Small print shops and gift makers sell personalised mugs in ones and tens. They tape a printed transfer sheet round a coated ceramic mug, then heat and press it so that the dye passes into the coating. They need a mug heat press for the workbench. It must press the sheet evenly round the mug, hold that pressure with no hand on it, and release the mug quickly. One person loads, closes and opens it, about 40 times a day, and carries it to fairs. The mug keeps its handle, which must stay out of the heat. The press runs indoors from an earthed mains outlet that it often shares with others.

| Need | Target or limit |
|---|---|
| Usual mug | 11 oz: 80 to 82 mm diameter, 95 mm high, handle up to 15 mm thick |
| Other mugs | 78 to 85 mm set by hand; up to 90 mm may need tools |
| Print area | at least 190 mm round by 90 mm high |
| Pressing | 180 °C for 150 to 240 s, at 50 kPa or more |
| Control failure | heating must stop by itself |
| Hand effort | at most 100 N; stays shut unattended |
| Misuse | a 200 N shove by hand at either end of the closing movement bends nothing |
| Mains | 230 V, at most 400 W, earthed, detachable lead with IEC 60320 C13 connector |
| Bench space in use | 510 x 360 mm, under a shelf at 380 mm |
| Mass | at most 7 kg |
| Wearing parts | replaceable, good for 5,000 mugs |
| Volume | 3,000 a year |

## Design

**What the mug asks for**

I design for 70 kPa, to have something over the 50 kPa asked. On the largest mug that is 0.07 N/mm² x 90 mm x 95 mm = 600 N trying to push the two sides of the press apart. Whatever joins those sides below the mug takes a share, but friction makes that share uncertain, so frame and clamp must bear the whole 600 N. The second load is the 200 N shove on the handle.

For heat, I assume a mug of 0.33 kg: 0.33 kg x 0.85 kJ/kgK x 160 K = 45 kJ, or 150 s at 300 W before losses. More power would only shorten the cycle, so 300 W it is.

**Wrapping a round thing whose size varies**

Two rigid heated half shells are simple and durable. Bored for an 85 mm mug, though, they stand 3.5 mm off the sides of a 78 mm one, more than a thin cushion can make up. A flexible band that is drawn shut follows every diameter.

The band is 0.5 mm stainless spring strip, open at the top, where the mug's handle stands. Inside it lie 8 mm of closed-cell silicone sponge, a 1.5 mm heating mat and a 0.25 mm PTFE liner. The heated face is 218 x 110 mm. The sponge gives about 70 kPa when squeezed by a quarter, 2 mm, and that evens out the pressure.

Each end of the band is a flange screwed to a 12 mm square bar. One bar is fixed and the other moves. The layers are bonded into one replaceable unit, because the band bends at every pressing and will wear.

**Closing it and keeping it shut**

Drawing the band by 1 mm of mug diameter takes about 2.7 mm of travel. A 38 mm stroke therefore opens the band by some 14 mm of diameter. Its ends stay tighter than its middle, so a mug has about 3 mm of room all round for loading.

A plain lever with a 90° swing needs a 27 mm crank for that stroke. With the hand 175 mm from the pivot, it takes 600 x 27 / 175 = 93 N before friction, and a latch as well. A toggle with a 19 mm crank and 40 mm links swings 186° instead. Even if the full 600 N acted at its worst angle, where the effective arm is 21 mm, the hand would feel 72 N. The crank stops 3° past dead centre, so the squeezed sponge holds it shut.

The links push a 15.94 mm plunger through a 16 mm bore. They are bowed out by 8.5 mm to pass the pivot lug. At 300 N each that bends them to 300 x 8.5 / 19.5 = 131 MPa, easy for 3 mm S355.

An M12 spindle in the plunger's nose, turned by a knob, shifts the closed position by up to 30 mm without changing the stroke. The band pulls below the spindle's axis and bends it with an estimated 12 Nm, so its thread ends in a rounded groove.

**A frame that is open where the mug goes in**

The mug enters endways, so the frame must go round it. A single C-shaped plate at one end would sit 68 mm from the line of force and be twisted by 600 N x 0.068 m = 41 Nm. Two plates, 133 mm apart, share the load evenly.

Each plate is weakest under the opening, where 17.5 mm of height is left and a screw hole takes 5.5 mm of it. With 300 N acting 116 mm above that section, the lower edge sees about 230 MPa. In 2.5 mm sheet it would be 365 MPa, past the yield of S355; 4 mm leaves a factor of 1.5.

Eight 12 mm square bars join the plates. Six are aluminium. The two under the clamp are S355, because every pressing loads them to about 160 MPa beside their bolt holes, above what 6061 bears for long.

The band also twists the fixed bar by an estimated 10 Nm, more than its two end screws can hold by friction. Two 6 mm dowel pins run from it into a stay bar behind and take the twist. For mugs above 86 mm the fixed bar moves 11.5 mm outward, to a second pair of holes.

The frame is light for its lever. At the worst angle, 72 N at the hand tips it with 72 N x 0.47 m = 34 Nm, and its weight holds only 56 N x 0.15 m = 8 Nm. So two screw clamps, packed with the press, hold the base to the front edge of the bench. They grip a 26 mm strip of base in front of the near side plate, straight above two feet 236 mm apart, and one of them bears 26 Nm / 0.236 m = 110 N. The back of the base is held by weight: 72 N straight up at the lever, 88 mm behind the clamps, lifts it with 6.3 Nm, against 56 N x 0.13 m = 7.3 Nm.

**Mains beside a hot, moving heater**

The control box stands next to the frame on the same 3 mm base, whose far corner is cut off. The heater's lead hangs in a free loop, since its end moves about 15 mm at each stroke.

Base, case and cover have earth studs, and the lead's earth core is screwed to an ear of the band. A thermocouple and a solid-state relay control the heat. A 240 °C thermal fuse on the winding backs them up.

**Making 3,000 a year**

- Base, side plates, lever, band, liner and cover are laser cut, which needs no dies. Pivot holes are cut small and reamed.
- The bars are sawn from 12 mm square stock, then drilled and tapped in jigs, or milled in the case of the moving bar. Their threads are masked from the powder coat.
- The clamp body joins foot, barrel and slotted lug in one ductile iron sand casting. It has 1.5° of draft from one parting plane and 2 mm of stock under the foot.
- Links and strips, 6,000 a year each, are stamped, and the sponge is die cut from stock sheet.
- Plunger and spindle are turned, and the link pins cold headed. The control board is etched and soldered, and its panel film embossed hot. Grip and knob are moulded round lever and spindle.
- The case is folded from 1 mm sheet, with one end wall spot welded in.

Bought parts are the heating mat with its lead, inlet, switch, fuse holder, relay, transformer, heater plug and socket, feet, bench clamps, dowel pins, pivot rivet, terminals and fasteners.

**Order of assembly**

Feet and floor bars go on the base, then the far side plate, the other bars and the near plate. The heater is bonded round a mandrel and tested on the bench. The stay pins go in, then the heater, whose fixed flange is screwed on while a driver still has a straight way. The clamp is built up separately, bolted to its bars and joined to the moving flange. Relay and transformer are screwed to the base. The control box is fitted out before it joins them; the rear cover and heater plug come last.

**Check against the brief**

- Mugs: 78 to 85 mm met by estimate. An 86 mm mug uses none of the 30 mm; a 78 mm mug uses about 21 and leaves 18 mm between screw heads for its handle. For 90 mm the fixed bar is moved with tools; the strip's lip then clears the mug by only about 1 mm, to be tested.
- Print area: to be tested. The heated face is 218 x 110 mm, but contact at its ends is uncertain.
- Temperature, time and pressure: to be tested.
- Control failure: to be tested. The thermal fuse is there, but it holds only up to 200 °C, so the control accepts no setting above that.
- Hand effort: not shown. With the press clamped to the bench it is 72 N before friction, whose share must be measured. Unclamped, it can tip with a 180 °C mug in it, so the instructions put the clamps first, at fairs too. They must be tried with the 200 N shove, and with friction in the lever: above 83 N straight up, only their grip keeps the back of the base down. Whether tables at fairs have an edge to clamp to has still to be asked of the buyer. Staying shut: met by the 3° past centre.
- 200 N shove: not met yet. The lever sees about 210 MPa and the clamp bars 235 MPa, against 355. But the pivot rivet and the stop must each bear about 200 x 175 / 8 = 4,400 N, and the stop's edge may dent. Across its fork the rivet is bent to about 2,200 N x 3.65 mm / 21.2 mm³ = 380 MPa, too much for soft rivet steel. A stronger pin, or a stop farther from the pivot, must be worked out before release, then tested.
- Mains: met by the press, 300 W, C14 inlet, earthed. The lead with its C13 connector isn't among the parts yet and must be added.
- Space: met, 459 x 341 mm and about 320 mm high as the lever swings. The clamps' backs hang in front of the bench.
- Mass: met by the press alone, about 5.7 kg. Two clamps of 0.4 kg make it 6.5 kg without the mains lead; clamps and lead must be weighed, and kept within 1.3 kg.
- Volume: not shown and not costed. Cost and capacity for 3,000 a year must be settled with the suppliers.
- Wearing parts: replaceable, but 5,000 mugs is missed. The band's flange corners bend past yield at the first pressing, and I estimate 2,000 to 5,000 pressings. A thicker band would take pressure off the mug. Instead, before release, each end of the band must hang on a hinge pin in place of its bent flange; that frees the corners from bending, but may loosen the grip beside the mug's handle. How the band's end goes round the pin, and how bar and strip hold it, has still to be worked out. Samples must be cycled hot, to show the life of sponge and liner too.

One more weak spot: closed without a mug, the band sags until its ear rests on the far side plate. It needs a support, or a differently placed ear, before release.

The model doesn't yet have the hinge pins; its band still ends in bent flanges.

design.py (build123d, millimetres) builds the pieces and their assembly, and ends with product, the parts list, where each made piece names the folder of its shop programs. Its other words: bodies: what moves as one, the first standing still; joins: how the copies of a body hold; joints: a tree, each at 0 in the pose drawn; stops: copies that meet at the end of a range; loops: pins that close a linkage; couples: gears, screws, belts and cables; followers: pushed along until they touch; cables: drawn only; order: each copy with the way it comes from, and how far; show: about six seconds of the product at work; bends: pressed aside as the other moves; limbs: a latch, tab or flap that bends as part of its piece; yearly: how many are made in a year; spec: the ratings, loads, sizes and flows of such a product. Part 1 of 2:

FILE: design.py
"""Mug heat press. Heights are given over the deck, the top face of the base; y = 0 is the clamp's axis."""
from math import asin, cos, degrees, radians, sin, tan

from build123d import *


# Base and feet
BASE_T, RUBBER_H, FOOT_WEB = 3, 10, 3.4
DECK = RUBBER_H + BASE_T
BASE_X, BASE_Y = (-9, 259), (-100, 241)  # the near edge leaves room for two bench clamps
BASE_CORNER = (130, 160)  # the far corner is cut off by so much along x and y
FEET = [(7, -88), (243, -88), (243, 65), (7, 225), (110, 225)]  # the clamps press straight above the first two

# Side plates and bars
SIDE_L, SIDE_H, SIDE_LOW, SIDE_KINK = 250, 128, 103, 59
THROAT = (122.5, 199)  # the gap in the top edge
SIDE_T = 4
OPENING = [((160.5, 73.5), 56), ((176.5, 70.5), 53)]
BAR, BAR_R, SPAN = 12, 1, 133
FLOOR_BARS, TIE_BARS, CLAMP_BARS, HEATER_BAR, STAY_BAR = (6, 244), (93, 171), (6, 46), 205, 244
LOW_Z, CLAMP_BAR_Z, TOP_Z = BAR / 2, 90, SIDE_H - BAR / 2
SIDE_SCREWS = [*[(x, LOW_Z) for x in FLOOR_BARS + TIE_BARS], *[(x, CLAMP_BAR_Z) for x in CLAMP_BARS], (HEATER_BAR, TOP_Z), (STAY_BAR, TOP_Z)]
SPARE_HOLES = [(51, LOW_Z), (133.5, LOW_Z), (216.5, TOP_Z)]  # the heater bar goes to the last one for mugs of 86 to 90
FLOOR_SCREWS = (-48, 48)
END_HOLE = (5, 9.5, 11)  # thread, its depth, depth of the drill
DRILL_CONE = 0.6  # a drill's point, per mm of radius
PITCH = {3: 0.5, 4: 0.7, 5: 0.8, 8: 1.25, 12: 1.75}
CLEAR = {3: 3.4, 4: 4.5, 5: 5.5, 8: 9}
WASHER_T, LOCK_WASHER_T = 0.8, 0.5

# Toggle clamp
SEAT_Z, RISE = CLAMP_BAR_Z + BAR / 2, 30
AXIS_Z = SEAT_Z + RISE
FLANGE_X, FLANGE_W, FLANGE_T, BOLT_Y, BOLT_L, BOLT_SEAT, SEAT_Y = (-3, 55), 58, 8, 21, 16, 6, 12
WEB_W, WEB_H, BARREL_X, BARREL_D, BORE = 9, 18.5, (53, 82.5), (22.5, 26, 24), 16
PIVOT_X, LUG_W, LUG_BASE, SLOT_W, CAST_DRAFT, CAST_STOCK = -18, 14, 8, 6.6, 1.5, 2  # the slot leaves the lever free at its plate's greatest thickness
CRANK, LINK_L, OVER = 19, 40, 3  # the crank lies OVER degrees past dead centre at both ends of its swing
EYE, PIVOT_D, RIVET_HOLE, LEVER_T = 13, 6, 6.2, 6
STOP_Z = RISE - EYE / 2 / cos(radians(OVER)) - LUG_BASE * tan(radians(OVER))  # the slot's floor stops the lever both ways
LEVER_DROOP, TANG_W, TANG_L, TANG_NOTCHES = 50, 12, 110.5, (72, 94)
LINK_T, LINK_BOW, LINK_FLAT, LINK_SLOPE, LINK_GAP = 3, 8.5, 7.5, 60, 6.5
PIN_D, PIN_END, PIN_HOLE, PIN_HEAD = 5.9, 5, 5.1, (9.5, 1.5)
PLUNGER_D, PLUNGER_NOSE, FLATS_END = 15.94, 82, 10  # from the plunger's pivot
PLUNGER_HOLE = (12, 53, 58)
SPINDLE_L, COLLAR, KNURL, TIP_D, TIP_L, TIP_HOLE = 50, (16, 1.5), (12, 16), 7.94, 7.8, (4, 9, 11.5)
SPINDLE_RELIEF, RELIEF_D, RELIEF_R = 4, 9.4, 1  # a rounded groove, as the band bends the spindle with 12 Nm
KNOB_D, KNOB_W, KNOB_HUB, KNOB_FLUTES = 32, 9, (18, 4.5), 48
ADJUST = 30  # an 86 mm mug needs none of it, an 82 mm mug 10, a 75 mm mug 29
MOVING_L, SWIVEL_D, KEEPER_BORE = 116, 8, (9.5, 4.5)

ELBOW = (PIVOT_X - CRANK * cos(radians(OVER)), AXIS_Z - CRANK * sin(radians(OVER)))
LINK_TILT = degrees(asin((AXIS_Z - ELBOW[1]) / LINK_L))
PLUNGER_X = ELBOW[0] + LINK_L * cos(radians(LINK_TILT))
NOSE_X = PLUNGER_X + PLUNGER_NOSE
MOVING_X = NOSE_X + KNURL[1] + BAR / 2
LEAD = PITCH[PLUNGER_HOLE[0]]
SWING, STROKE = 180 + 2 * OVER, 2 * CRANK * cos(radians(OVER))
LEVER_PIVOT = (-CRANK * cos(radians(LEVER_DROOP - OVER)), -CRANK * sin(radians(LEVER_DROOP - OVER)))

# Grip, measured from the lever's elbow
NECK_X, NECK_D, MOUTH_D = (40, 60, 103), 21, 17
LOOP_OUT, LOOP_IN, LOOP_T = [(102, 9), (121, 54), (168, 54)], [(114, 12), (128, 46), (162, 46)], 20
FINGERS, FINGER_PITCH, FINGER_X, FINGER_R = 4, 23.5, 164, (6.5, 9.5)
MOULD_DRAFT = 1.5

# Heater
HEATER, BAND_R, BAND_T, BAND_BEND, HEATER_L = (158, 80), 58, 0.5, 2, 110
WRAP = (-35, -185)  # the band's main arc runs between these angles, from the fixed side round the bottom
BAND_FLAT, SHOULDER_R = 8, 45  # from each end of it a flat and a tighter arc lead up to the bar
BAND_SET = (50, 40)  # the bends of the fixed and the moving flange; each bar backs its flange right down to the bend
CUSHION_T, MAT_T, LINER_T, PAD_GAP = 8, 1.5, 0.25, 1.5  # the pad ends PAD_GAP short of each flange
TAB_ANGLE, TAB_ARC, TAB_T, TAB_L, LINER_TAB_L = -73, 56, 3, 18, 10  # the mat's tab, where the lead comes in
EAR_ANGLE, EAR_ARC = -88, 26  # the lead's moulded strain relief is bonded to an ear of the band, low enough to clear the side plate on any mug
LUG_ANGLE, LUG_ARC, LUG_Y, EAR_END = -95, 12, 90, 96  # the ear runs on to carry the earth screw
LEAD_D, LEAD_LOOP = 8, (208, 150, 26)  # the lead hangs in a free loop between strain relief and plug
CUT_OUT_ANGLE, CUT_OUT_ARC, CUT_OUT_Y, CUT_OUT_T = -100, 18, (39, 47), 4.5  # the thermal fuse lies on the winding, in a window of the cushion and clear of the band
FLEX, FLEX_TURN = (-31, 0, -49), 44  # the moving side of the heater closes about this line, by so much under lever and knob together
TAB_Y = (HEATER_L / 2, HEATER_L / 2 + TAB_L)
PAD_R = BAND_R - BAND_T
MAT_R = PAD_R - CUSHION_T
LINER_R = MAT_R - MAT_T
STRIP_L, STRIP_T, STRIP_DROP, LIP, LIP_ANGLE = 114, 1, 6, 3.5, 90 - BAND_SET[0]  # the lip is kept short, 4 clear of an 82 mm mug
STAY_Y, STRIP_Y, STRIP_SPARE_Y = (-50, 50), (-17, 17), (-33, 33)
STAY_D, STAY_L, STAY_CHAMFER, STAY_THREAD = 6, 40, 0.5, (4, 6, 10)  # ISO 8735
STAY_HOLE, STAY_SOCKET = 6.3, (6.1, 8)  # in the stay bar and in the heater bar
STAY_SEAT = STAY_SOCKET[1] + DRILL_CONE * ((STAY_SOCKET[0] - STAY_D) / 2 + STAY_CHAMFER)
FIXED_FACE, MOVING_FACE = HEATER_BAR - BAR / 2, MOVING_X + BAR / 2

# Control box, measured from the middle of its rear bottom edge
BOX, BOX_W, BOX_H, BOX_TOP, SLOPE = (6, 176), 110, 117, 45, 52
BOX_D = 110
SHEET, BEND_R, RETURN, SEAM, RELIEF = 1, 1, 14, 0.2, 1
FRONT_H = BOX_H - (BOX_D - BOX_TOP) * tan(radians(SLOPE))
CORNER, FOOT_END = BEND_R + SHEET, BOX_D - 4
KNEE = BOX_TOP - CORNER * tan(radians(SLOPE / 2))  # where the top begins to bend down
BOX_SCREW_Y, COVER_SCREW_Z, BOX_SCREW_X, PILOT = 46.5, (23, 105), (20, 85), 2.2
SILL_W, SILL_SCREWS = 80, [(102, -33), (102, 33)]  # the front's return, screwed to the base
INLET, INLET_CUT, INLET_PITCH = (30, 75.5), (20, 27.5), 40  # IEC 60320 C14
VENT_Z, VENT_RADII, VENT_W, VENT_WEB = 38, (7, 12, 17), 2.5, 3
STUD_D, COVER_EARTH, CASE_EARTH = 4, (-12, 92), (72, 42)  # flush earth studs, the cover's under its rating label
SWITCH, FUSE, SOCKET = (40, 54), (22, 28), (15, 17)  # the switch's tabs stand 10 or more from the board's parts
FUSE_D, FUSE_FLATS, SOCKET_D, SOCKET_FLATS, PANEL_PLAY = 12, 11, 20, 19, 0.2  # two flats keep each from turning in its hole
RELAY, RELAY_PITCH, TRANSFORMER, TRANSFORMER_PITCH, EARTH = (44, 160), 47.6, (58, 200), 46, (22, 207)  # on the base

# Control panel, measured from the middle of the slope: x runs across, y up the slope
BOARD, BOARD_T, POST_D, POST_H, POSTS = (80, 66), 1.6, 4.2, 10, (70, 56)
DISPLAY, WINDOW, KEYS, KEY_HOLE = (0, 14), (51, 20), [(x, -8) for x in (-24, -8, 8, 24)], 14
KEY_H, PILLOW = 10.5, (11, 0.8)  # the unbroken film is embossed over each key, 0.2 clear of its stem
LAMP, LAMP_HOLE = (-32, 14), 4
BOARD_TERMINALS, TERMINAL_PITCH = {"supply": (-20, 25), "relay": (-20, -25), "sensor": (20, -25)}, 5.08
FILM = (94, 84, 0.28)
PANEL = Plane(((BOX_TOP + BOX_D) / 2, 0, (BOX_H + FRONT_H) / 2), x_dir=(0, 1, 0), z_dir=(sin(radians(SLOPE)), 0, cos(radians(SLOPE))))

ON, UNDER = (Align.CENTER, Align.CENTER, Align.MIN), (Align.CENTER, Align.CENTER, Align.MAX)


def facing(origin, way):
    return Location(Plane(origin, z_dir=way))


def mirrored(half):
    return half + [(x, -y) for x, y in reversed(half)]


def tapped(d, thread, depth):
    """The room of a blind tapped hole, from z = 0 down."""
    core = (d - PITCH[d]) / 2
    with BuildPart() as hole:
        with BuildSketch(Plane.XZ):
            Polygon((0, 0), (d / 2, 0), (d / 2, -thread), (core, -thread), (core, -depth), (0, -depth - DRILL_CONE * core), align=None)
        revolve()
    return hole.part


# Frame

def base_bolts():
    """The M4 screws that have a nut under the base: floor bars, relay, transformer."""
    return [*[(x, y) for x in FLOOR_BARS for y in FLOOR_SCREWS], *lugs(RELAY, RELAY_PITCH), *lugs(TRANSFORMER, TRANSFORMER_PITCH)]


def lugs(at, pitch):
    return [(at[0] + side * pitch / 2, at[1]) for side in (-1, 1)]


def box_screws():
    return [(BOX[0] + x, BOX[1] + y) for x, y in [(x, side * BOX_SCREW_Y) for x in BOX_SCREW_X for side in (-1, 1)] + SILL_SCREWS]


def make_base():
    (x0, x1), (y0, y1) = BASE_X, BASE_Y
    with BuildPart() as base:
        with BuildSketch() as plan:
            Polygon((x0, y0), (x1, y0), (x1, y1 - BASE_CORNER[1]), (x1 - BASE_CORNER[0], y1), (x0, y1), align=None)
            fillet(plan.vertices(), 1.5)
        extrude(amount=-BASE_T)
        with Locations(*base_bolts()):
            Hole(CLEAR[4] / 2)
        with Locations(*FEET):
            Hole(3 / 2)
        with Locations(EARTH):
            Hole(STUD_D / 2)
        with Locations(*box_screws()):
            Hole(CLEAR[3] / 2)
    return base.part


def make_side_plate():
    (left, left_r), (right, right_r) = OPENING
    with BuildPart() as plate:
        with BuildSketch() as side:
            Polygon((0, 0), (SIDE_L, 0), (SIDE_L, SIDE_H), (SIDE_KINK, SIDE_H), (0, SIDE_LOW), align=None)
            fillet(side.vertices().group_by(Axis.X)[0].sort_by(Axis.Y)[-1], 6)
            for centre, r in OPENING:
                with Locations(centre):
                    Circle(r, mode=Mode.SUBTRACT)
            Polygon((left[0], left[1] - left_r), (right[0], right[1] - right_r), right, left, align=None, mode=Mode.SUBTRACT)
            with Locations((THROAT[0], left[1])):
                Rectangle(THROAT[1] - THROAT[0], SIDE_H, align=Align.MIN, mode=Mode.SUBTRACT)
            fillet([v for v in side.vertices() if round(v.X, 1) in (*THROAT, SIDE_L) or v.Y < 1], 1.5)
        extrude(amount=SIDE_T)
        with Locations(*SIDE_SCREWS, *SPARE_HOLES):
            Hole(CLEAR[5] / 2, depth=2 * SIDE_T)
    return plate.part


def make_tie_bar():
    end_hole = tapped(*END_HOLE)
    with BuildPart() as bar:
        Box(BAR, SPAN, BAR)
        fillet(bar.edges().filter_by(Axis.Y), BAR_R)
        with Locations(*[facing((0, side * SPAN / 2, 0), (0, side, 0)) for side in (-1, 1)]):
            add(end_hole, mode=Mode.SUBTRACT)
    return bar.part


def drilled_bar(d, places, way):
    """A tie bar with cross holes."""
    with BuildPart() as bar:
        add(make_tie_bar())
        with Locations(*[facing((0, y, 0), way) for y in places]):
            Hole(d / 2)
    return bar.part


def make_floor_bar():
    return drilled_bar(CLEAR[4], FLOOR_SCREWS, (0, 0, 1))


def make_clamp_bar():
    return drilled_bar(8, (-BOLT_Y, BOLT_Y), (0, 0, 1))


def make_heater_bar():
    """The inner strip screws are tapped into it; the outer ones pass through and draw the stay pins into their sockets."""
    blank, (d, depth) = drilled_bar(4, STRIP_Y, (1, 0, 0)), STAY_SOCKET
    with BuildPart() as bar:
        add(blank)
        with Locations(*[facing((BAR / 2, y, 0), (1, 0, 0)) for y in STAY_Y]):
            CounterBoreHole(CLEAR[4] / 2, d / 2, depth)
            with Locations((0, 0, -depth)):
                Cone(0, d / 2, DRILL_CONE * d / 2, align=UNDER, mode=Mode.SUBTRACT)
    return bar.part


def make_stay_bar():
    """The stay pins end in plain holes, and keep the heater bar from twisting in either of its places."""
    return drilled_bar(STAY_HOLE, STAY_Y, (1, 0, 0))


# Toggle clamp

def clamp_casting():
    """The clamp body as cast, parted at y = 0, with stock under its flange."""
    (x0, x1), (b0, b1) = FLANGE_X, BARREL_X
    with BuildPart() as casting:
        with BuildSketch(Plane.XZ):
            Polygon((x0, -CAST_STOCK), (x1, -CAST_STOCK), (x1, FLANGE_T), (x0, FLANGE_T), align=None)
        extrude(amount=FLANGE_W / 2, both=True, taper=CAST_DRAFT)
        fillet([e for e in casting.edges() if abs(e.center().Y) > FLANGE_W / 2 - 0.1 and e.length < 2 * FLANGE_T], 5)
        with BuildSketch(Plane.XZ):  # web
            Polygon((x0 + 2, 2), (x1 - 2, 2), (b1 - 4, WEB_H), (b1 - 4, RISE), (b0 + 2, RISE), (b0 + 2, WEB_H), (PIVOT_X, WEB_H), align=None)
        extrude(amount=WEB_W / 2, both=True, taper=CAST_DRAFT)
        fillet([e for e in casting.edges() if e.length > 40 and abs(abs(e.center().Y) - WEB_W / 2) < 0.1 and abs(e.center().Z - FLANGE_T) < 0.5], 3)
        with BuildSketch(Plane.XZ):  # pivot lug and its arm
            with Locations((PIVOT_X, RISE)):
                Circle(EYE / 2)
            Polygon((PIVOT_X - EYE / 2, RISE), (PIVOT_X - LUG_BASE, STOP_Z), (PIVOT_X - LUG_BASE, WEB_H + 1), (x0 + 1, 1), (x0 + 9, 1), (x0 + 9, FLANGE_T + 2),
                    (PIVOT_X + LUG_BASE + 4, WEB_H + 0.5), (PIVOT_X + LUG_BASE, STOP_Z - 1), (PIVOT_X + LUG_BASE, STOP_Z), (PIVOT_X + EYE / 2, RISE), align=None)
        extrude(amount=LUG_W / 2, both=True, taper=CAST_DRAFT)
        with BuildSketch(Plane.XY.offset(RISE)) as barrel:
            with BuildLine():
                Polyline((b0, BARREL_D[0] / 2), (b0 - 0.6, 0), (b1 + 0.6, 0), (b1, BARREL_D[2] / 2))
                ThreePointArc((b1, BARREL_D[2] / 2), ((b0 + b1) / 2, BARREL_D[1] / 2), (b0, BARREL_D[0] / 2))
            make_face()
            fillet([v for v in barrel.vertices() if v.Y > 1], 1.5)
        revolve(axis=Axis((0, 0, RISE), (1, 0, 0)))
    return casting.part


def clamp_bolts():
    return [(x, side * BOLT_Y) for x in CLAMP_BARS for side in (-1, 1)]


def make_clamp_body():
    casting = clamp_casting()
    with BuildPart() as body:
        add(casting)
        split(bisect_by=Plane.XY)
        with Locations(*[(0, side * (SEAT_Y + FLANGE_W / 2), BOLT_SEAT) for side in (-1, 1)]):
            Box(3 * FLANGE_X[1], FLANGE_W, FLANGE_T, align=ON, mode=Mode.SUBTRACT)  # the bolts' seats
        with Locations(*clamp_bolts()):
            Hole(CLEAR[8] / 2)
        with Locations((PIVOT_X, 0, STOP_Z)):
            Box(3 * LUG_BASE, SLOT_W, RISE, align=ON, mode=Mode.SUBTRACT)
        with Locations(facing((PIVOT_X, 0, RISE), (0, 1, 0))):
            Hole(RIVET_HOLE / 2)
        with Locations(facing((BARREL_X[0] - 2, 0, RISE), (1, 0, 0))):
            Cylinder(BORE / 2, BARREL_X[1], align=ON, mode=Mode.SUBTRACT)
    return body.part


def make_lever():
    with BuildPart() as lever:
        with BuildSketch(Plane.XZ) as side:
            SlotCenterPoint(Vector(LEVER_PIVOT) / 2, (0, 0), EYE)
            Polygon(*mirrored([(0, -EYE / 2), (NECK_X[0], -TANG_W / 2), (TANG_L, -TANG_W / 2)]), align=None)
            fillet(side.vertices().sort_by_distance((EYE / 4, -EYE / 2))[0], 8)
            fillet(side.vertices().group_by(Axis.X)[-1], 3)
            with Locations(*[(x, edge * (TANG_W / 2 + 2)) for x in TANG_NOTCHES for edge in (-1, 1)]):
                Circle(3, mode=Mode.SUBTRACT)  # notches that key the grip
            with Locations(LEVER_PIVOT):
                Circle(RIVET_HOLE / 2, mode=Mode.SUBTRACT)
            Circle(PIVOT_D / 2, mode=Mode.SUBTRACT)
        extrude(amount=LEVER_T / 2, both=True)
    return lever.part


def grip_pockets():
    """The pockets that core the grip out from below: outline and roof of each, on one side."""
    def slot(x0, x1, y0, y1):
        return (x0, y0), (x1, y0), (x1, y1), (x0, y1)

    pockets = [(slot(44, 61, 4.2, 6.6), 4), (slot(63, 82, 4.4, 7.2), 4.5), (slot(84, 103, 4.4, 7.2), 4.5),  # beside the tang
               ([(105, 4.4), (111.5, 4.4), (111.5, 12), (117.5, 27), (112.5, 27), (105, 9.5)], 7), ([(113, 29), (118.5, 29), (125.5, 46), (125.5, 51.5), (122.5, 51.5)], 7),  # shoulder
               (slot(127.5, 145.5, 48.4, 51.6), 7), (slot(147.5, 165.5, 48.4, 51.6), 7)]  # arm
    for y in (1, 1 + FINGER_PITCH):  # finger bar, stepped to follow its round back
        pockets += [(slot(159, 165.6, y, y + 21.5), 2), (slot(161, 165.4, y + 0.3, y + 21.2), 4.3), (slot(163.2, 165.2, y + 0.6, y + 20.9), 7)]
    with BuildPart() as cores:
        for outline, roof in pockets:
            with BuildSketch(Plane.XY.offset(-LOOP_T / 2 - 1)):
                Polygon(*outline, align=None)
                mirror(about=Plane.XZ)
            extrude(amount=LOOP_T / 2 + 1 + roof, dir=(0, 0, 1), taper=0.7)
    return cores.part


def grip_form():
    end = FINGERS * FINGER_PITCH / 2
    with BuildPart() as grip:
        with BuildSketch() as loop:
            Polygon(*mirrored(LOOP_OUT)[::-1], align=None)
            fillet([v for v in loop.vertices() if v.X > NECK_X[2]], 6)
            Polygon(*mirrored(LOOP_IN)[::-1], align=None, mode=Mode.SUBTRACT)
        extrude(amount=LOOP_T / 2, both=True, taper=MOULD_DRAFT)
        fillet([e for e in grip.edges() if abs(e.center().Z) > LOOP_T / 2 - 0.01], 2.2)
        valley, crest = FINGER_R
        with BuildSketch(Plane((FINGER_X, 0, 0), x_dir=(0, 0, -1), z_dir=(1, 0, 0))) as bar:  # finger scallops
            Polygon((0, -end), *[((crest, valley)[k % 2], k * FINGER_PITCH / 2 - end) for k in range(2 * FINGERS + 1)], (0, end), align=None)
            fillet([v for v in bar.vertices() if abs(v.Y) < end - 1 and v.X > valley + 1], 6)
            fillet([v for v in bar.vertices() if abs(v.X - valley) < 0.01], 20)
        revolve(axis=Axis((FINGER_X, 0, 0), (0, 1, 0)), revolution_arc=180)
        with BuildSketch() as neck:
            Polygon((NECK_X[0], 0), (NECK_X[2] + 3, 0), (NECK_X[2] + 3, NECK_D / 2 - 2), (NECK_X[2], NECK_D / 2), (NECK_X[1], NECK_D / 2), (NECK_X[0] + 0.3, MOUTH_D / 2), align=None)
            fillet(neck.vertices().sort_by_distance((NECK_X[1], NECK_D / 2))[0], 60)
        revolve(axis=Axis.X)
    return grip.part


def make_grip():
    form, lever, pockets = grip_form(), make_lever(), grip_pockets()
    with BuildPart() as grip:
        add(form)
        add([lever, pockets], mode=Mode.SUBTRACT)
    return grip.part


def link_section(lead=0):
    """The link seen from its edge; lead lengthens both ends."""
    run = LINK_BOW / tan(radians(LINK_SLOPE))
    with BuildSketch(Plane.XZ) as section:
        with BuildLine() as inner:
            FilletPolyline((-EYE / 2 - lead, 0), (LINK_FLAT, 0), (LINK_FLAT + run, LINK_BOW), (LINK_L - LINK_FLAT - run, LINK_BOW), (LINK_L - LINK_FLAT, 0), (LINK_L + EYE / 2 + lead, 0), radius=2 * LINK_T)
            offset(amount=LINK_T, side=Side.LEFT)
        make_face()
    return section.sketch


def make_link():
    section = link_section()
    with BuildPart() as link:
        extrude(section, amount=EYE, both=True)
        with BuildSketch():
            with Locations((LINK_L / 2, 0)):
                SlotCenterToCenter(LINK_L, EYE)
        extrude(amount=2 * LINK_BOW, mode=Mode.INTERSECT)
        with Locations((0, 0), (LINK_L, 0)):
            Hole(PIN_HOLE / 2)
    return link.part

def make_link_pin():
    """A shoulder pin: the links sit on its ends, which are riveted over."""
    seat, (head_d, head_h) = LINK_GAP / 2 + LINK_T, PIN_HEAD
    with BuildPart() as pin:
        with BuildSketch(Plane.XZ) as half:
            Polygon(*mirrored([(0, -seat - head_h), (head_d / 2, -seat - head_h), (head_d / 2, -seat), (PIN_END / 2, -seat), (PIN_END / 2, -LINK_GAP / 2), (PIN_D / 2, -LINK_GAP / 2)]), align=None)
            fillet([v for v in half.vertices() if v.X > 1 and abs(v.Y) > seat + 1], 1)
        revolve()
    return pin.part

def make_plunger():
    hole = tapped(*PLUNGER_HOLE)
    with BuildPart() as plunger:
        with Locations((0, 0, -EYE / 2)):
            Cylinder(PLUNGER_D / 2, PLUNGER_NOSE + EYE / 2, align=ON)
        chamfer(plunger.edges().filter_by(GeomType.CIRCLE), 0.5)
        with Locations(*[(0, side * (LEVER_T + PLUNGER_D) / 2, FLATS_END) for side in (-1, 1)]):
            Box(PLUNGER_D, PLUNGER_D, PLUNGER_NOSE, align=UNDER, mode=Mode.SUBTRACT)
        with Locations(facing((0, 0, 0), (0, 1, 0))):
            Hole(PIVOT_D / 2)
        with Locations((0, 0, PLUNGER_NOSE)):
            add(hole, mode=Mode.SUBTRACT)
    return plunger.part


def make_spindle():
    hole, r, tip = tapped(*TIP_HOLE), PLUNGER_HOLE[0] / 2, KNURL[1] + TIP_L
    with BuildPart() as spindle:
        with BuildSketch(Plane.XZ):
            Polygon((0, -SPINDLE_L), (r - 1.2, -SPINDLE_L), (r, 1.2 - SPINDLE_L), (r, 0), (COLLAR[0] / 2, 0), (COLLAR[0] / 2, COLLAR[1]), (KNURL[0] / 2, COLLAR[1]),
                    (KNURL[0] / 2, KNURL[1]), (TIP_D / 2, KNURL[1]), (TIP_D / 2, tip - 0.4), (TIP_D / 2 - 0.4, tip), (0, tip), align=None)
            with Locations((RELIEF_D / 2, 0)):
                RectangleRounded(COLLAR[0], SPINDLE_RELIEF, RELIEF_R, align=(Align.MIN, Align.MAX), mode=Mode.SUBTRACT)
        revolve()
        with Locations((0, 0, tip)):
            add(hole, mode=Mode.SUBTRACT)
    return spindle.part


def make_knob():
    slope = tan(radians(MOULD_DRAFT))
    with BuildPart() as knob:
        with Locations((0, 0, COLLAR[1])):
            Cone(KNOB_D / 2, KNOB_D / 2 - KNOB_W * slope, KNOB_W, align=ON)
            with PolarLocations(KNOB_D / 2 + 0.1, KNOB_FLUTES):
                Cylinder(0.7, 3 * KNOB_W, rotation=(0, -MOULD_DRAFT, 0), mode=Mode.SUBTRACT)
        with Locations((0, 0, COLLAR[1] + KNOB_W)):
            Cone(KNOB_HUB[0] / 2, KNOB_HUB[0] / 2 - 0.5, KNOB_HUB[1], align=ON)
        Hole(KNURL[0] / 2)
    return knob.part


def make_moving_bar():
    with BuildPart() as bar:
        Box(BAR, MOVING_L, BAR)
        fillet(bar.edges().filter_by(Axis.Y), BAR_R)
        with Locations(*[facing((BAR / 2, y, 0), (1, 0, 0)) for y in STAY_Y + STRIP_Y]):
            Hole(4 / 2)
        with Locations(facing((BAR / 2, 0, 0), (1, 0, 0))):
            CounterBoreHole(SWIVEL_D / 2, KEEPER_BORE[0] / 2, KEEPER_BORE[1])
    return bar.part


# Heater, built about the middle of its arc

def heater_line(flanges=False):
    """The band's outer face from the fixed side round to the moving one: along the pad, or with both flanges."""
    with BuildLine() as line:
        arc = CenterArc((0, 0), BAND_R, WRAP[0], WRAP[1] - WRAP[0])
        for end, way, face, z in ((0, 1, FIXED_FACE, TOP_Z), (1, -1, MOVING_FACE, AXIS_Z)):
            flat = PolarLine(arc @ end, BAND_FLAT, WRAP[end] + way * 90)
            shoulder = JernArc(flat @ 1, flat % 1, SHOULDER_R, way * BAND_SET[end] - WRAP[end] - 180 * end)
            corner = shoulder @ 1 + shoulder % 1 * (face - HEATER[0] - (shoulder @ 1).X) / (shoulder % 1).X
            if flanges:
                FilletPolyline(shoulder @ 1, corner, (corner.X, z + BAR / 2 - HEATER[1]), radius=BAND_BEND)
            else:
                Line(shoulder @ 1, corner - shoulder % 1 * PAD_GAP)
    return line.wire()


def heater_layer(outer, thickness, flanges=False):
    """A layer of the heater whose outside has this radius in the main arc."""
    line = heater_line(flanges)
    with BuildPart() as layer:
        with BuildSketch(Plane.XZ):
            for depth, mode in ((BAND_R - outer + thickness, Mode.ADD), (BAND_R - outer, Mode.SUBTRACT)):
                if depth:
                    make_face(line.offset_2d(depth, side=Side.RIGHT).edges(), mode)
        extrude(amount=HEATER_L / 2, both=True)
    return layer.part


def sector(outer, thickness, y0, y1, angle=TAB_ANGLE, arc=TAB_ARC):
    """A patch of the main arc, so many degrees wide about that angle."""
    with BuildPart() as patch:
        with BuildSketch(Plane.XY.rotated((0, -angle - arc / 2, 0))):
            with Locations((outer - thickness, y0)):
                Rectangle(thickness, y1 - y0, align=Align.MIN)
        revolve(axis=Axis.Y, revolution_arc=arc)
    return patch.part


def on_arc(angle, r, y):
    """A place on the main arc: z points to its middle, x along the heater."""
    return Rot(0, -angle, 0) * Location(Plane((r, y, 0), x_dir=(0, 1, 0), z_dir=(-1, 0, 0)))


def make_band():
    shell = heater_layer(BAND_R, BAND_T, flanges=True)
    ear = [sector(BAND_R, BAND_T, *TAB_Y, EAR_ANGLE, EAR_ARC), sector(BAND_R, BAND_T, TAB_Y[1], EAR_END, LUG_ANGLE, LUG_ARC)]
    with BuildPart() as band:
        add([shell, *ear])
        with Locations(*[facing((x - HEATER[0], y, z - HEATER[1]), (1, 0, 0)) for x, z in ((FIXED_FACE, TOP_Z), (MOVING_FACE, AXIS_Z)) for y in STAY_Y + STRIP_Y + STRIP_SPARE_Y],
                       on_arc(LUG_ANGLE, BAND_R, LUG_Y)):
            Cylinder(CLEAR[4] / 2, 4 * BAND_T, mode=Mode.SUBTRACT)
    return band.part


def make_cushion():
    """Closed-cell silicone sponge, 70 kPa at a quarter of its thickness: 600 N squeezes it by 2."""
    sheet, window = heater_layer(PAD_R, CUSHION_T), sector(PAD_R + 1, CUSHION_T + 2, *CUT_OUT_Y, CUT_OUT_ANGLE, CUT_OUT_ARC)
    with BuildPart() as cushion:
        add(sheet)
        add(window, mode=Mode.SUBTRACT)
    return cushion.part


def make_mat(keep=Keep.TOP):
    """Wire-wound, glass-reinforced silicone mat, with the lead's strain relief and the thermal fuse; or (Keep.BOTTOM) its wing, which closes on the mug."""
    sheet, tab = heater_layer(MAT_R, MAT_T), sector(LINER_R + TAB_T, TAB_T, *TAB_Y)
    relief = sector(PAD_R, CUSHION_T + MAT_T, *TAB_Y, EAR_ANGLE, EAR_ARC)
    cut_out = sector(MAT_R + CUT_OUT_T, CUT_OUT_T, CUT_OUT_Y[0] + 1, CUT_OUT_Y[1] - 1, CUT_OUT_ANGLE, CUT_OUT_ARC - 3)
    with BuildPart() as mat:
        add([sheet, tab, relief, cut_out])
        split(bisect_by=Plane.YZ.offset(FLEX[0]), keep=keep)
    return mat.part


def make_liner():
    film, tongue = heater_layer(LINER_R, LINER_T), sector(LINER_R, LINER_T, HEATER_L / 2, HEATER_L / 2 + LINER_TAB_L)
    with BuildPart() as liner:
        add([film, tongue])
    return liner.part


def make_strip():
    tip = (-LIP * sin(radians(LIP_ANGLE)), -STRIP_DROP - LIP * cos(radians(LIP_ANGLE)))
    with BuildPart() as strip:
        with BuildSketch(Plane.XZ):
            with BuildLine():
                FilletPolyline((0, BAR / 2), (0, -STRIP_DROP), tip, radius=BEND_R + STRIP_T)
                offset(amount=STRIP_T, side=Side.RIGHT)
            make_face()
        extrude(amount=STRIP_L / 2, both=True)
        with Locations(*[facing((0, y, 0), (1, 0, 0)) for y in STAY_Y + STRIP_Y + STRIP_SPARE_Y]):
            Hole(CLEAR[4] / 2)
    return strip.part


# Control box

def posts():
    return [(sx * POSTS[0] / 2, sy * POSTS[1] / 2) for sx in (-1, 1) for sy in (-1, 1)]


def cover_screws():
    return [(side * BOX_SCREW_Y, z) for side in (-1, 1) for z in COVER_SCREW_Z]


def keyed(d, flats, play=0):
    """The section of a panel part with two flats or, with play, its hole."""
    with BuildSketch() as section:
        Circle((d + play) / 2)
        Rectangle(2 * d, flats + play, mode=Mode.INTERSECT)
    return section.sketch


def slope_x(z, inset=0):
    return BOX_TOP + (BOX_H - z) / tan(radians(SLOPE)) - inset / sin(radians(SLOPE))


def wall_edge(high, inset):
    """The front edge of a side wall, from under its top bend down to its bottom bend."""
    notch, front, low = high - CORNER - RELIEF, BOX_D - inset, CORNER + RELIEF
    return [(KNEE - RELIEF, notch), (slope_x(notch, inset), notch), (front, FRONT_H - inset * tan(radians(45 - SLOPE / 2))), (front, low), (FOOT_END, low)]


def side_wall(high, inset, reach):
    """A wall on the -y side, with returns at the rear and the bottom, and a top flange of that reach."""
    y = -BOX_W / 2
    with BuildPart() as wall:
        with BuildSketch(Plane.YZ.offset(CORNER)):
            with BuildLine():
                FilletPolyline((y + reach, high), (y, high), (y, 0), (y + RETURN, 0), radius=CORNER)
                offset(amount=SHEET, side=Side.LEFT)
            make_face()
        extrude(amount=BOX_D, dir=(1, 0, 0))
        with BuildSketch(Plane.XZ):
            Polygon((0, 0), (0, high), (KNEE - RELIEF, high), *wall_edge(high, inset), (FOOT_END, 0), align=None)
        extrude(amount=BOX_W, both=True, mode=Mode.INTERSECT)
        with BuildSketch(Plane.XY.offset(CORNER + RELIEF)):
            with BuildLine():
                FilletPolyline((0, y + RETURN), (0, y), (2 * CORNER, y), radius=CORNER)
                offset(amount=SHEET, side=Side.LEFT)
            make_face()
        extrude(amount=high - 2 * (CORNER + RELIEF), dir=(0, 0, 1))
        with Locations(*[facing((0, -BOX_SCREW_Y, z), (-1, 0, 0)) for z in COVER_SCREW_Z], *[(x, -BOX_SCREW_Y, SHEET) for x in BOX_SCREW_X]):
            Hole(PILOT / 2, SHEET)
    return wall.part


def make_case():
    """Near wall, top, slope, front and its return, folded from one blank."""
    wall, socket_hole = side_wall(BOX_H, 0, BOX_W), keyed(SOCKET_D, SOCKET_FLATS, PANEL_PLAY)
    with BuildPart() as case:
        add(wall)
        with Locations((0, BOX_W / 2, BOX_H)):
            Box(KNEE, BOX_W - CORNER, SHEET, align=(Align.MIN, Align.MAX, Align.MAX))
        with BuildSketch(Plane.XZ.offset(-BOX_W / 2)):
            with BuildLine():
                FilletPolyline((0, BOX_H), (BOX_TOP, BOX_H), (BOX_D, FRONT_H), (BOX_D, 0), radius=CORNER)
                offset(amount=SHEET, side=Side.RIGHT)
            make_face()
            Rectangle(2 * KNEE, 3 * BOX_H, mode=Mode.SUBTRACT)
        extrude(amount=BOX_W - SHEET - SEAM, dir=(0, -1, 0))
        with Locations((BOX_D, 0, 0)):
            Box(2 * CORNER, SILL_W + 2 * RELIEF, CORNER + RELIEF, align=ON, mode=Mode.SUBTRACT)
        with BuildSketch(Plane.XZ):
            with BuildLine():
                FilletPolyline((BOX_D, CORNER + RELIEF), (BOX_D, 0), (BOX_D - RETURN, 0), radius=CORNER)
                offset(amount=SHEET, side=Side.RIGHT)
            make_face()
        extrude(amount=SILL_W / 2, both=True)
        with Locations(*[(x, y, SHEET) for x, y in SILL_SCREWS]):
            Hole(PILOT / 2, SHEET)
        with BuildSketch(PANEL):
            with Locations(DISPLAY):
                Rectangle(*WINDOW)
            with Locations(*KEYS):
                Circle(KEY_HOLE / 2)
            with Locations(LAMP):
                Circle(LAMP_HOLE / 2)
            with Locations(*posts()):
                Circle(POST_D / 2)
        extrude(amount=-SHEET, mode=Mode.SUBTRACT)
        with BuildSketch(Plane((BOX_D, *SOCKET), x_dir=(0, 0, -1), z_dir=(1, 0, 0))):
            add(socket_hole)
        extrude(amount=-SHEET, mode=Mode.SUBTRACT)
    return case.part


def make_case_end():
    """The far wall, spot welded under the top: a box this deep can't be folded in one."""
    wall, fuse_hole = side_wall(BOX_H - SHEET, SHEET + SEAM, RETURN), keyed(FUSE_D, FUSE_FLATS, PANEL_PLAY)
    with BuildPart() as end:
        add(wall)
        mirror(about=Plane.XZ, mode=Mode.REPLACE)
        with BuildSketch(Plane.XZ.offset(-BOX_W / 2)):
            with Locations(SWITCH):
                Rectangle(SWITCH_CUT_L, SWITCH_CUT_W)
            with Locations(FUSE):
                add(fuse_hole)
            with Locations(CASE_EARTH):
                Circle(STUD_D / 2)
        extrude(amount=SHEET, mode=Mode.SUBTRACT)
    return end.part


def inlet_screws():
    return [(INLET[0], INLET[1] + side * INLET_PITCH / 2) for side in (-1, 1)]


def make_cover():
    with BuildSketch() as vents:
        for r in reversed(VENT_RADII):
            Circle(r + VENT_W / 2)
            Circle(r - VENT_W / 2, mode=Mode.SUBTRACT)
        for angle in (45, -45):
            Rectangle(BOX_W, VENT_WEB, rotation=angle, mode=Mode.SUBTRACT)
    with BuildPart() as cover:
        with BuildSketch():
            with Locations((0, BOX_H / 2)):
                RectangleRounded(BOX_W, BOX_H, CORNER)
            with Locations((0, VENT_Z)):
                add(vents.sketch, mode=Mode.SUBTRACT)
            with Locations(INLET):
                RectangleRounded(*INLET_CUT, 1, mode=Mode.SUBTRACT)
            with Locations(*cover_screws(), *inlet_screws()):
                Circle(CLEAR[3] / 2, mode=Mode.SUBTRACT)
            with Locations(COVER_EARTH):
                Circle(STUD_D / 2, mode=Mode.SUBTRACT)
        extrude(amount=SHEET)
    return cover.part


def make_board():
    with BuildPart() as board:
        Box(*BOARD, BOARD_T, align=ON)
        with Locations(*posts()):
            Hole(3.2 / 2)
    return board.part


def make_film():
    (length, width, thickness), (d, height) = FILM, PILLOW
    with BuildPart() as film:
        Box(length, width, thickness, align=ON)
        for z, mode in ((thickness, Mode.ADD), (0, Mode.SUBTRACT)):
            with Locations(*[(x, y, z) for x, y in KEYS]):
                Cone(d / 2 + height, d / 2, height, align=ON, mode=mode)
    return film.part


# Bought parts

def make_pan_screw(d, length):
    head_d, head_h = {2.9: (5.6, 2.4), 3: (5.6, 2.4), 4: (8, 3.1), 5: (9.5, 3.7)}[d]
    with BuildPart() as screw:
        Cylinder(head_d / 2, head_h, align=ON)
        fillet(screw.edges().sort_by(Axis.Z)[-1], 0.6 * head_h)
        Cylinder(d / 2, length, align=UNDER)
        with Locations((0, 0, head_h)):
            for angle in (0, 90):
                Box(d, d / 5, head_h, rotation=(0, 0, angle), mode=Mode.SUBTRACT)
    return screw.part


def make_cap_screw():
    with BuildPart() as screw:
        Cylinder(3.5, 4, align=ON)
        Cylinder(2, 20, align=UNDER)
        with BuildSketch(Plane.XY.offset(4)):
            RegularPolygon(1.5, 6, major_radius=False)
        extrude(amount=-2, mode=Mode.SUBTRACT)
    return screw.part


def make_flange_bolt():
    with BuildPart() as bolt:
        with BuildSketch():
            RegularPolygon(6, 6, major_radius=False)
        extrude(amount=6.5)
        Cone(17, 5.8, 6.5, align=ON, mode=Mode.INTERSECT)
        Cylinder(8.5, 1, align=ON)
        with Locations((0, 0, 1)):
            Cone(8.5, 6, 0.8, align=ON)
        with Locations((0, 0, 6.5)):
            Cone(3.5, 4.7, 1, align=UNDER, mode=Mode.SUBTRACT)
        Cylinder(4, BOLT_L, align=UNDER)
    return bolt.part


def make_rivet():
    """Semi-tubular, as set: its hollow end is rolled over with 0.1 of play, which neither swells the shank nor shuts the fork."""
    grip = LUG_W + 0.1
    with BuildPart() as rivet:
        with BuildSketch(Plane.XZ):
            with BuildLine():
                TangentArc((0, 1.8), (5.5, 0), tangent=(1, 0))
                Polyline((5.5, 0), (PIVOT_D / 2, 0), (PIVOT_D / 2, -grip), (4.5, -grip))
                ThreePointArc((4.5, -grip), (3.3, -grip - 1.2), (2.1, -grip))
                Polyline((2.1, -grip), (2.1, 1 - grip), (0, 1 - grip), (0, 1.8))
            make_face()
        revolve()
    return rivet.part


def make_stay_pin():
    hole = tapped(*STAY_THREAD)
    with BuildPart() as pin:
        Cylinder(STAY_D / 2, STAY_L, align=UNDER)
        chamfer(pin.edges().filter_by(GeomType.CIRCLE), STAY_CHAMFER)
        add(hole, mode=Mode.SUBTRACT)
    return pin.part


def make_nut(d, flats, height):
    with BuildPart() as nut:
        with BuildSketch():
            RegularPolygon(flats / 2, 6, major_radius=False)
            Circle(d / 2, mode=Mode.SUBTRACT)
        extrude(amount=height)
    return nut.part


def make_round(bore, d, height):
    """A washer, a clinch standoff or, without a bore, a clinch stud."""
    with BuildPart() as ring:
        Cylinder(d / 2, height, align=ON)
        if bore:
            Hole(bore / 2)
    return ring.part


def make_foot():
    with BuildPart() as foot:
        Cone(7.25, 8.5, RUBBER_H, align=UNDER)
        fillet(foot.edges().group_by(Axis.Z)[0], 1.1)
        with Locations(facing((0, 0, -RUBBER_H), (0, 0, -1))):
            CounterBoreHole(3.2 / 2, 4.5, RUBBER_H - FOOT_WEB)
    return foot.part


INLET_PINS = [(-7, -2), (7, -2), (0, 2)]  # live, neutral, earth


def make_inlet():
    with BuildPart() as inlet:
        with BuildSketch():
            RectangleRounded(31, 24, 2)
            with GridLocations(INLET_PITCH, 0, 2, 1):
                Circle(5)
            make_hull()
        extrude(amount=3)
        with BuildSketch():
            RectangleRounded(31, 23, 3)
        extrude(amount=6)
        with BuildSketch():
            RectangleRounded(INLET_CUT[1] - 0.4, INLET_CUT[0] - 0.4, 2.3)
        extrude(amount=-16)
        with BuildSketch(Plane.XY.offset(6)):
            Polygon((-12.3, -8.3), (12.3, -8.3), (12.3, 3.3), (7.3, 8.3), (-7.3, 8.3), (-12.3, 3.3), align=None)
        extrude(amount=-16.5, mode=Mode.SUBTRACT)
        with Locations(*[(x, y, -11) for x, y in INLET_PINS]):
            Box(2, 4, 15.5, align=ON)
            Box(0.8, 4.8, 13, align=UNDER)
        with GridLocations(INLET_PITCH, 0, 2, 1):
            Hole(CLEAR[3] / 2)
    return inlet.part


SWITCH_L = 21  # rim length, in front of the panel
SWITCH_W = 24  # rim width
SWITCH_RIM = 2  # rim thickness
SWITCH_CUT_L = 19.2  # cut-out length
SWITCH_CUT_W = 22  # cut-out width
SWITCH_PANEL_MIN = 0.8  # thinnest panel
SWITCH_PANEL_MAX = 3  # thickest panel
SWITCH_DEPTH = 12.5  # body depth behind the panel's front, without the tabs
SWITCH_TILT = 10  # tilt of the rocker to either side
SWITCH_TAB_W = 4.8  # width of the push-on tabs
SWITCH_TAB_L = 7.5  # length of the tabs
SWITCH_TABS = [[0, -5.5], [0, 5.5], [7, -5.5], [7, 5.5]]  # tabs' places, x and y


def make_switch_housing():
    with BuildPart() as housing:
        with Locations((0, 0, SWITCH_RIM / 2)):
            Box(SWITCH_L, SWITCH_W, SWITCH_RIM)
        fillet(housing.edges().filter_by(Axis.Z), 1)
        chamfer(housing.faces().sort_by(Axis.Z)[-1].edges(), 0.5)
        with Locations((0, 0, -SWITCH_DEPTH / 2)):
            Box(SWITCH_CUT_L - 0.3, SWITCH_CUT_W - 0.3, SWITCH_DEPTH)
        with BuildSketch(Plane.XZ):  # snap wedges at both ends; their slopes take every panel thickness
            end = SWITCH_CUT_L / 2
            Polygon((end - 0.2, -SWITCH_PANEL_MIN), (end + 0.1, -SWITCH_PANEL_MIN), (end + 0.6, -SWITCH_PANEL_MAX), (end - 0.2, -SWITCH_DEPTH * 0.65), align=None)
            mirror(about=Plane.YZ)
        extrude(amount=SWITCH_CUT_W * 0.22, both=True)
        with Locations((0, 0, -2.5 - SWITCH_L / 10)):  # well for the rocker
            Box(SWITCH_CUT_L - 2.3, SWITCH_CUT_W - 1.7, SWITCH_L, align=(Align.CENTER, Align.CENTER, Align.MIN), mode=Mode.SUBTRACT)
        with Locations(Location((0, 0, SWITCH_RIM / 2), (90, 0, 0))):
            Cylinder(0.65, SWITCH_CUT_W - 0.8, mode=Mode.SUBTRACT)  # the rocker's pivots snap in here
        with Locations(*[(x, y, -SWITCH_DEPTH - SWITCH_TAB_L / 2) for x, y in SWITCH_TABS]):
            Box(0.8, SWITCH_TAB_W, SWITCH_TAB_L)
        with Locations(*[Location((x, y, -SWITCH_DEPTH - SWITCH_TAB_L * 0.6), (0, 90, 0)) for x, y in SWITCH_TABS]):
            Cylinder(SWITCH_TAB_W / 7, 2, mode=Mode.SUBTRACT)
    return housing.part


def make_switch_rocker():
    r, slope = SWITCH_CUT_L / 2 - 1.3, tan(radians(SWITCH_TILT))
    top = SWITCH_RIM / 2 + 0.3  # height of the V's bottom above the pivot
    with BuildPart() as level:
        with BuildSketch(Plane.XZ):
            Circle(r)
            Polygon((0, top), (r, top + r * slope), (r, -2), (-r, -2), (-r, top + r * slope), align=None, mode=Mode.INTERSECT)
        extrude(amount=SWITCH_CUT_W / 2 - 1, both=True)
        with Locations(Location((0, 0, 0), (90, 0, 0))):
            Cylinder(0.6, SWITCH_CUT_W - 0.9)
        with BuildSketch(Plane(Location((0.55 * r, 0, top + 0.55 * r * slope), (0, -SWITCH_TILT, 0)))):
            Rectangle(r * 0.4, 0.6)  # I: on
        extrude(amount=-0.2, mode=Mode.SUBTRACT)
        with BuildSketch(Plane(Location((-0.55 * r, 0, top + 0.55 * r * slope), (0, SWITCH_TILT, 0)))):
            Circle(r * 0.2)  # O: off
            Circle(r * 0.2 - 0.5, mode=Mode.SUBTRACT)
        extrude(amount=-0.2, mode=Mode.SUBTRACT)
    with BuildPart() as rocker:
        with Locations(Location((0, 0, SWITCH_RIM / 2), (0, -SWITCH_TILT, 0))):
            add(level.part)
    return rocker.part


def make_fuse_holder():
    neck = keyed(FUSE_D, FUSE_FLATS)
    with BuildPart() as holder:
        Cylinder(7.5, 3, align=ON)
        Cylinder(6, 9, align=ON)
        extrude(neck, amount=-9)
        Cylinder(5, 22, align=UNDER)
        with Locations((-3, 0, -22), (3, 0, -22)):
            Box(0.8, 4.8, 6, align=UNDER)
    return holder.part


SOCKET_PINS = [(-4, -4), (4, -4), (-4, 4), (4, 4), (0, 0)]  # heater twice, thermocouple plus and minus, earth

def make_socket():
    neck = keyed(SOCKET_D, SOCKET_FLATS)
    with BuildPart() as socket:
        extrude(neck, amount=13)
        Cylinder(12, 2.5, align=UNDER)
        Cylinder(10, 8.5, align=UNDER)
        with Locations((0, 0, 13)):
            Hole(8.5, 12)
        with Locations(*SOCKET_PINS):
            Cylinder(1, 13.5, align=UNDER)
    return socket.part


def make_plug():
    with BuildPart() as plug:
        with BuildSketch(Plane.XZ):
            Polygon((0, 1), (8.35, 1), (8.35, 13), (10, 13), (10, 4.5), (11.75, 4.5), (11.75, 16.5), (10.5, 16.5), (10.5, 35), (7, 38), (7, 46), (4, 46), (4, 38), (0, 38), align=None)
        revolve()
    return plug.part


RELAY_SCREWS = [(x, y) for x in (24.3, -24.3) for y in (-12.7, 12.7)]  # mains twice, control plus (3) and minus (4)

def make_relay():
    with BuildPart() as relay:
        Box(60, 45, 23, align=ON)
        with Locations(*[(x, 0, 3) for x in (-29, 29)], *[(1.1 * x, y, 14) for x, y in RELAY_SCREWS]):
            Box(20, 10, 20, align=ON, mode=Mode.SUBTRACT)
        with Locations(*[(x, y, 14) for x, y in RELAY_SCREWS]):
            Cylinder(4, 3.5, align=ON)
        with GridLocations(RELAY_PITCH, 0, 2, 1):
            Hole(CLEAR[4] / 2)
    return relay.part


TRANSFORMER_TAGS = [(-6, 13), (6, 13), (-8, -13), (0, -13), (8, -13)]  # primary twice, secondary with its centre tap


def make_transformer():
    with BuildPart() as transformer:
        Box(TRANSFORMER_PITCH + 10, 14, 1, align=ON)
        Box(36, 16, 31, align=ON)
        with Locations((0, 0, 5)):
            Box(24, 30, 21, align=ON)
        with Locations(*[(x, y, 26) for x, y in TRANSFORMER_TAGS]):
            Box(2.8, 0.5, 5, align=ON)
        with GridLocations(TRANSFORMER_PITCH, 0, 2, 1):
            Hole(CLEAR[4] / 2)
    return transformer.part


RING_HOLE = 4.3  # hole in the ring
RING_B = 8  # ring's outer diameter
RING_T = 0.75  # ring thickness
RING_F = 7  # from the stud's axis to the sleeve
RING_H = 10  # sleeve length
RING_BARREL = 3.3  # barrel's outer diameter; its bore is BARREL - 2 T
RING_BARRELL = 4.8  # barrel length
RING_SLEEVE = 4.3  # sleeve diameter before crimping


def make_ring_terminal():
    with BuildPart() as terminal:
        with BuildSketch():
            Circle(RING_B / 2)
            with Locations((RING_F / 2 - 0.1, 0)):
                Rectangle(RING_F - 0.2, 0.85 * RING_BARREL)  # the neck, which runs into the barrel
            Circle(RING_HOLE / 2, mode=Mode.SUBTRACT)
        extrude(amount=RING_T)
        with BuildSketch(Plane.YZ.offset(RING_F - 0.8)):
            with Locations((0, RING_BARREL / 2)):
                Circle(RING_BARREL / 2)
                Circle(RING_BARREL / 2 - RING_T, mode=Mode.SUBTRACT)
        extrude(amount=RING_BARRELL)
    return terminal.part


def make_ring_sleeve():
    with BuildPart() as sleeve:
        with BuildSketch(Plane.YZ.offset(RING_F)):
            with Locations((0, RING_BARREL / 2)):
                Circle(RING_SLEEVE / 2)
                Circle(RING_BARREL / 2 + 0.03, mode=Mode.SUBTRACT)
        extrude(amount=RING_H)
        fillet(sleeve.edges().filter_by(GeomType.CIRCLE).group_by(Axis.X)[-1].sort_by(SortBy.RADIUS)[-1], 0.2)
    return sleeve.part


# Places

def on_deck(x, y, z=0):
    return Vector(x, y, z + DECK)


box = Location(on_deck(*BOX))
heater = Location(on_deck(HEATER[0], 0, HEATER[1]))
handle = Location(Plane(on_deck(ELBOW[0], 0, ELBOW[1]), x_dir=(-cos(radians(LEVER_DROOP)), 0, -sin(radians(LEVER_DROOP))), z_dir=(-sin(radians(LEVER_DROOP)), 0, cos(radians(LEVER_DROOP)))))
links = Location(on_deck(ELBOW[0], 0, ELBOW[1]), (0, -LINK_TILT, 0))
nose = Location(on_deck(NOSE_X, 0, AXIS_Z), (0, 90, 0))
panel = box * Location(PANEL)
board_at = panel * Pos(0, 0, -POST_H - BOARD_T)
inlet_at = box * Location(Plane((-SHEET, *INLET), x_dir=(0, 0, 1), z_dir=(-1, 0, 0)))
switch_at = box * Location((SWITCH[0], BOX_W / 2, SWITCH[1]), (-90, 0, 0))
fuse_at = box * Location((FUSE[0], BOX_W / 2, FUSE[1]), (-90, 0, 0))
socket_at = box * Location((BOX_D - SHEET, *SOCKET), (0, 90, 0))
relay_at, transformer_at = Location(on_deck(*RELAY)), Location(on_deck(*TRANSFORMER))
earths = [Location(on_deck(*EARTH), (0, 0, -90)), box * Location(Plane((0, *COVER_EARTH), x_dir=(0, 0, -1), z_dir=(1, 0, 0))),
          box * Location(Plane((CASE_EARTH[0], BOX_W / 2 - SHEET, CASE_EARTH[1]), x_dir=(0, 0, -1), z_dir=(0, -1, 0)))]
band_earth = heater * on_arc(LUG_ANGLE, PAD_R - 0.1, LUG_Y) * Rot(0, 0, 180)  # the washer bridges the ear's curve
terminals = [at * Pos(0, 0, LOCK_WASHER_T) for at in (*earths, band_earth)]

if __name__ == "__main__":
    side_plate, tie_bar, floor_bar, clamp_bar = make_side_plate(), make_tie_bar(), make_floor_bar(), make_clamp_bar()
    link, link_pin, strip, foot, cap_screw, flange_bolt = make_link(), make_link_pin(), make_strip(), make_foot(), make_cap_screw(), make_flange_bolt()
    washer, post, inlet_nut = make_round(4.3, 9, WASHER_T), make_round(3, POST_D, POST_H), make_nut(3, 5.5, 2.4)
    m5x12, m4x10, m4x6, m3x8, m3x6, tapping = (make_pan_screw(*size) for size in ((5, 12), (4, 10), (4, 6), (3, 8), (3, 6), (2.9, 9.5)))
    stud, lock_washer, terminal, sleeve, nut = make_round(0, STUD_D, 12), make_round(4.3, 8, LOCK_WASHER_T), make_ring_terminal(), make_ring_sleeve(), make_nut(4, 7, 3.2)
    stay_pin, stack = make_stay_pin(), BAND_T + STRIP_T
    assembly = Compound(children=[
        Location(on_deck(0, 0)) * make_base(),  # Base-1
        *[Pos(x, y, RUBBER_H) * foot for x, y in FEET],  # Foot
        *[facing((x, y, RUBBER_H - FOOT_WEB), (0, 0, -1)) * m3x6 for x, y in FEET],  # Foot screw
        *[Location(on_deck(0, y), (90, 0, 0)) * side_plate for y in (-SPAN / 2, SPAN / 2 + SIDE_T)],  # Side plate
        *[Location(on_deck(x, 0, LOW_Z)) * floor_bar for x in FLOOR_BARS],  # Floor bar
        *[Location(on_deck(x, y, BAR)) * cap_screw for x in FLOOR_BARS for y in FLOOR_SCREWS],  # Floor screw
        *[Location(on_deck(x, 0, LOW_Z)) * tie_bar for x in TIE_BARS],  # Tie bar
        *[Location(on_deck(x, 0, CLAMP_BAR_Z)) * clamp_bar for x in CLAMP_BARS],  # Clamp bar
        Location(on_deck(HEATER_BAR, 0, TOP_Z)) * make_heater_bar(),  # Heater bar-1
        Location(on_deck(STAY_BAR, 0, TOP_Z)) * make_stay_bar(),  # Stay bar-1
        *[facing(on_deck(x, side * (SPAN / 2 + SIDE_T), z), (0, side, 0)) * m5x12 for side in (-1, 1) for x, z in SIDE_SCREWS],  # Side screw
        Location(on_deck(0, 0, SEAT_Z)) * make_clamp_body(),  # Clamp body-1
        *[Location(on_deck(x, y, SEAT_Z + BOLT_SEAT)) * flange_bolt for x, y in clamp_bolts()],  # Clamp bolt
        facing(on_deck(PIVOT_X, -LUG_W / 2, AXIS_Z), (0, -1, 0)) * make_rivet(),  # Pivot rivet-1
        handle * make_lever(),  # Lever-1
        handle * make_grip(),  # Grip-1
        *[links * Rot(-90 * side, 0, 0) * Pos(0, 0, LINK_GAP / 2) * link for side in (-1, 1)],  # Link
        *[links * Location((x, 0, 0), (90, 0, 0)) * link_pin for x in (0, LINK_L)],  # Link pin
        nose * Pos(0, 0, -PLUNGER_NOSE) * make_plunger(),  # Plunger-1
        nose * make_spindle(),  # Spindle-1
        nose * make_knob(),  # Knob-1
        Location(on_deck(MOVING_X, 0, AXIS_Z)) * make_moving_bar(),  # Moving bar-1
        nose * Pos(0, 0, KNURL[1] + TIP_L) * washer,  # Washer-1
        nose * Pos(0, 0, KNURL[1] + TIP_L + WASHER_T) * m4x6,  # Keeper screw-1
        heater * make_band(),  # Band-1
        heater * make_cushion(),  # Cushion-1
        heater * make_mat(),  # Heating mat-1
        heater * make_mat(Keep.BOTTOM),  # Mat wing-1
        heater * make_liner(),  # Liner-1
        Location(on_deck(FIXED_FACE - BAND_T, 0, TOP_Z)) * strip,  # Strip-1
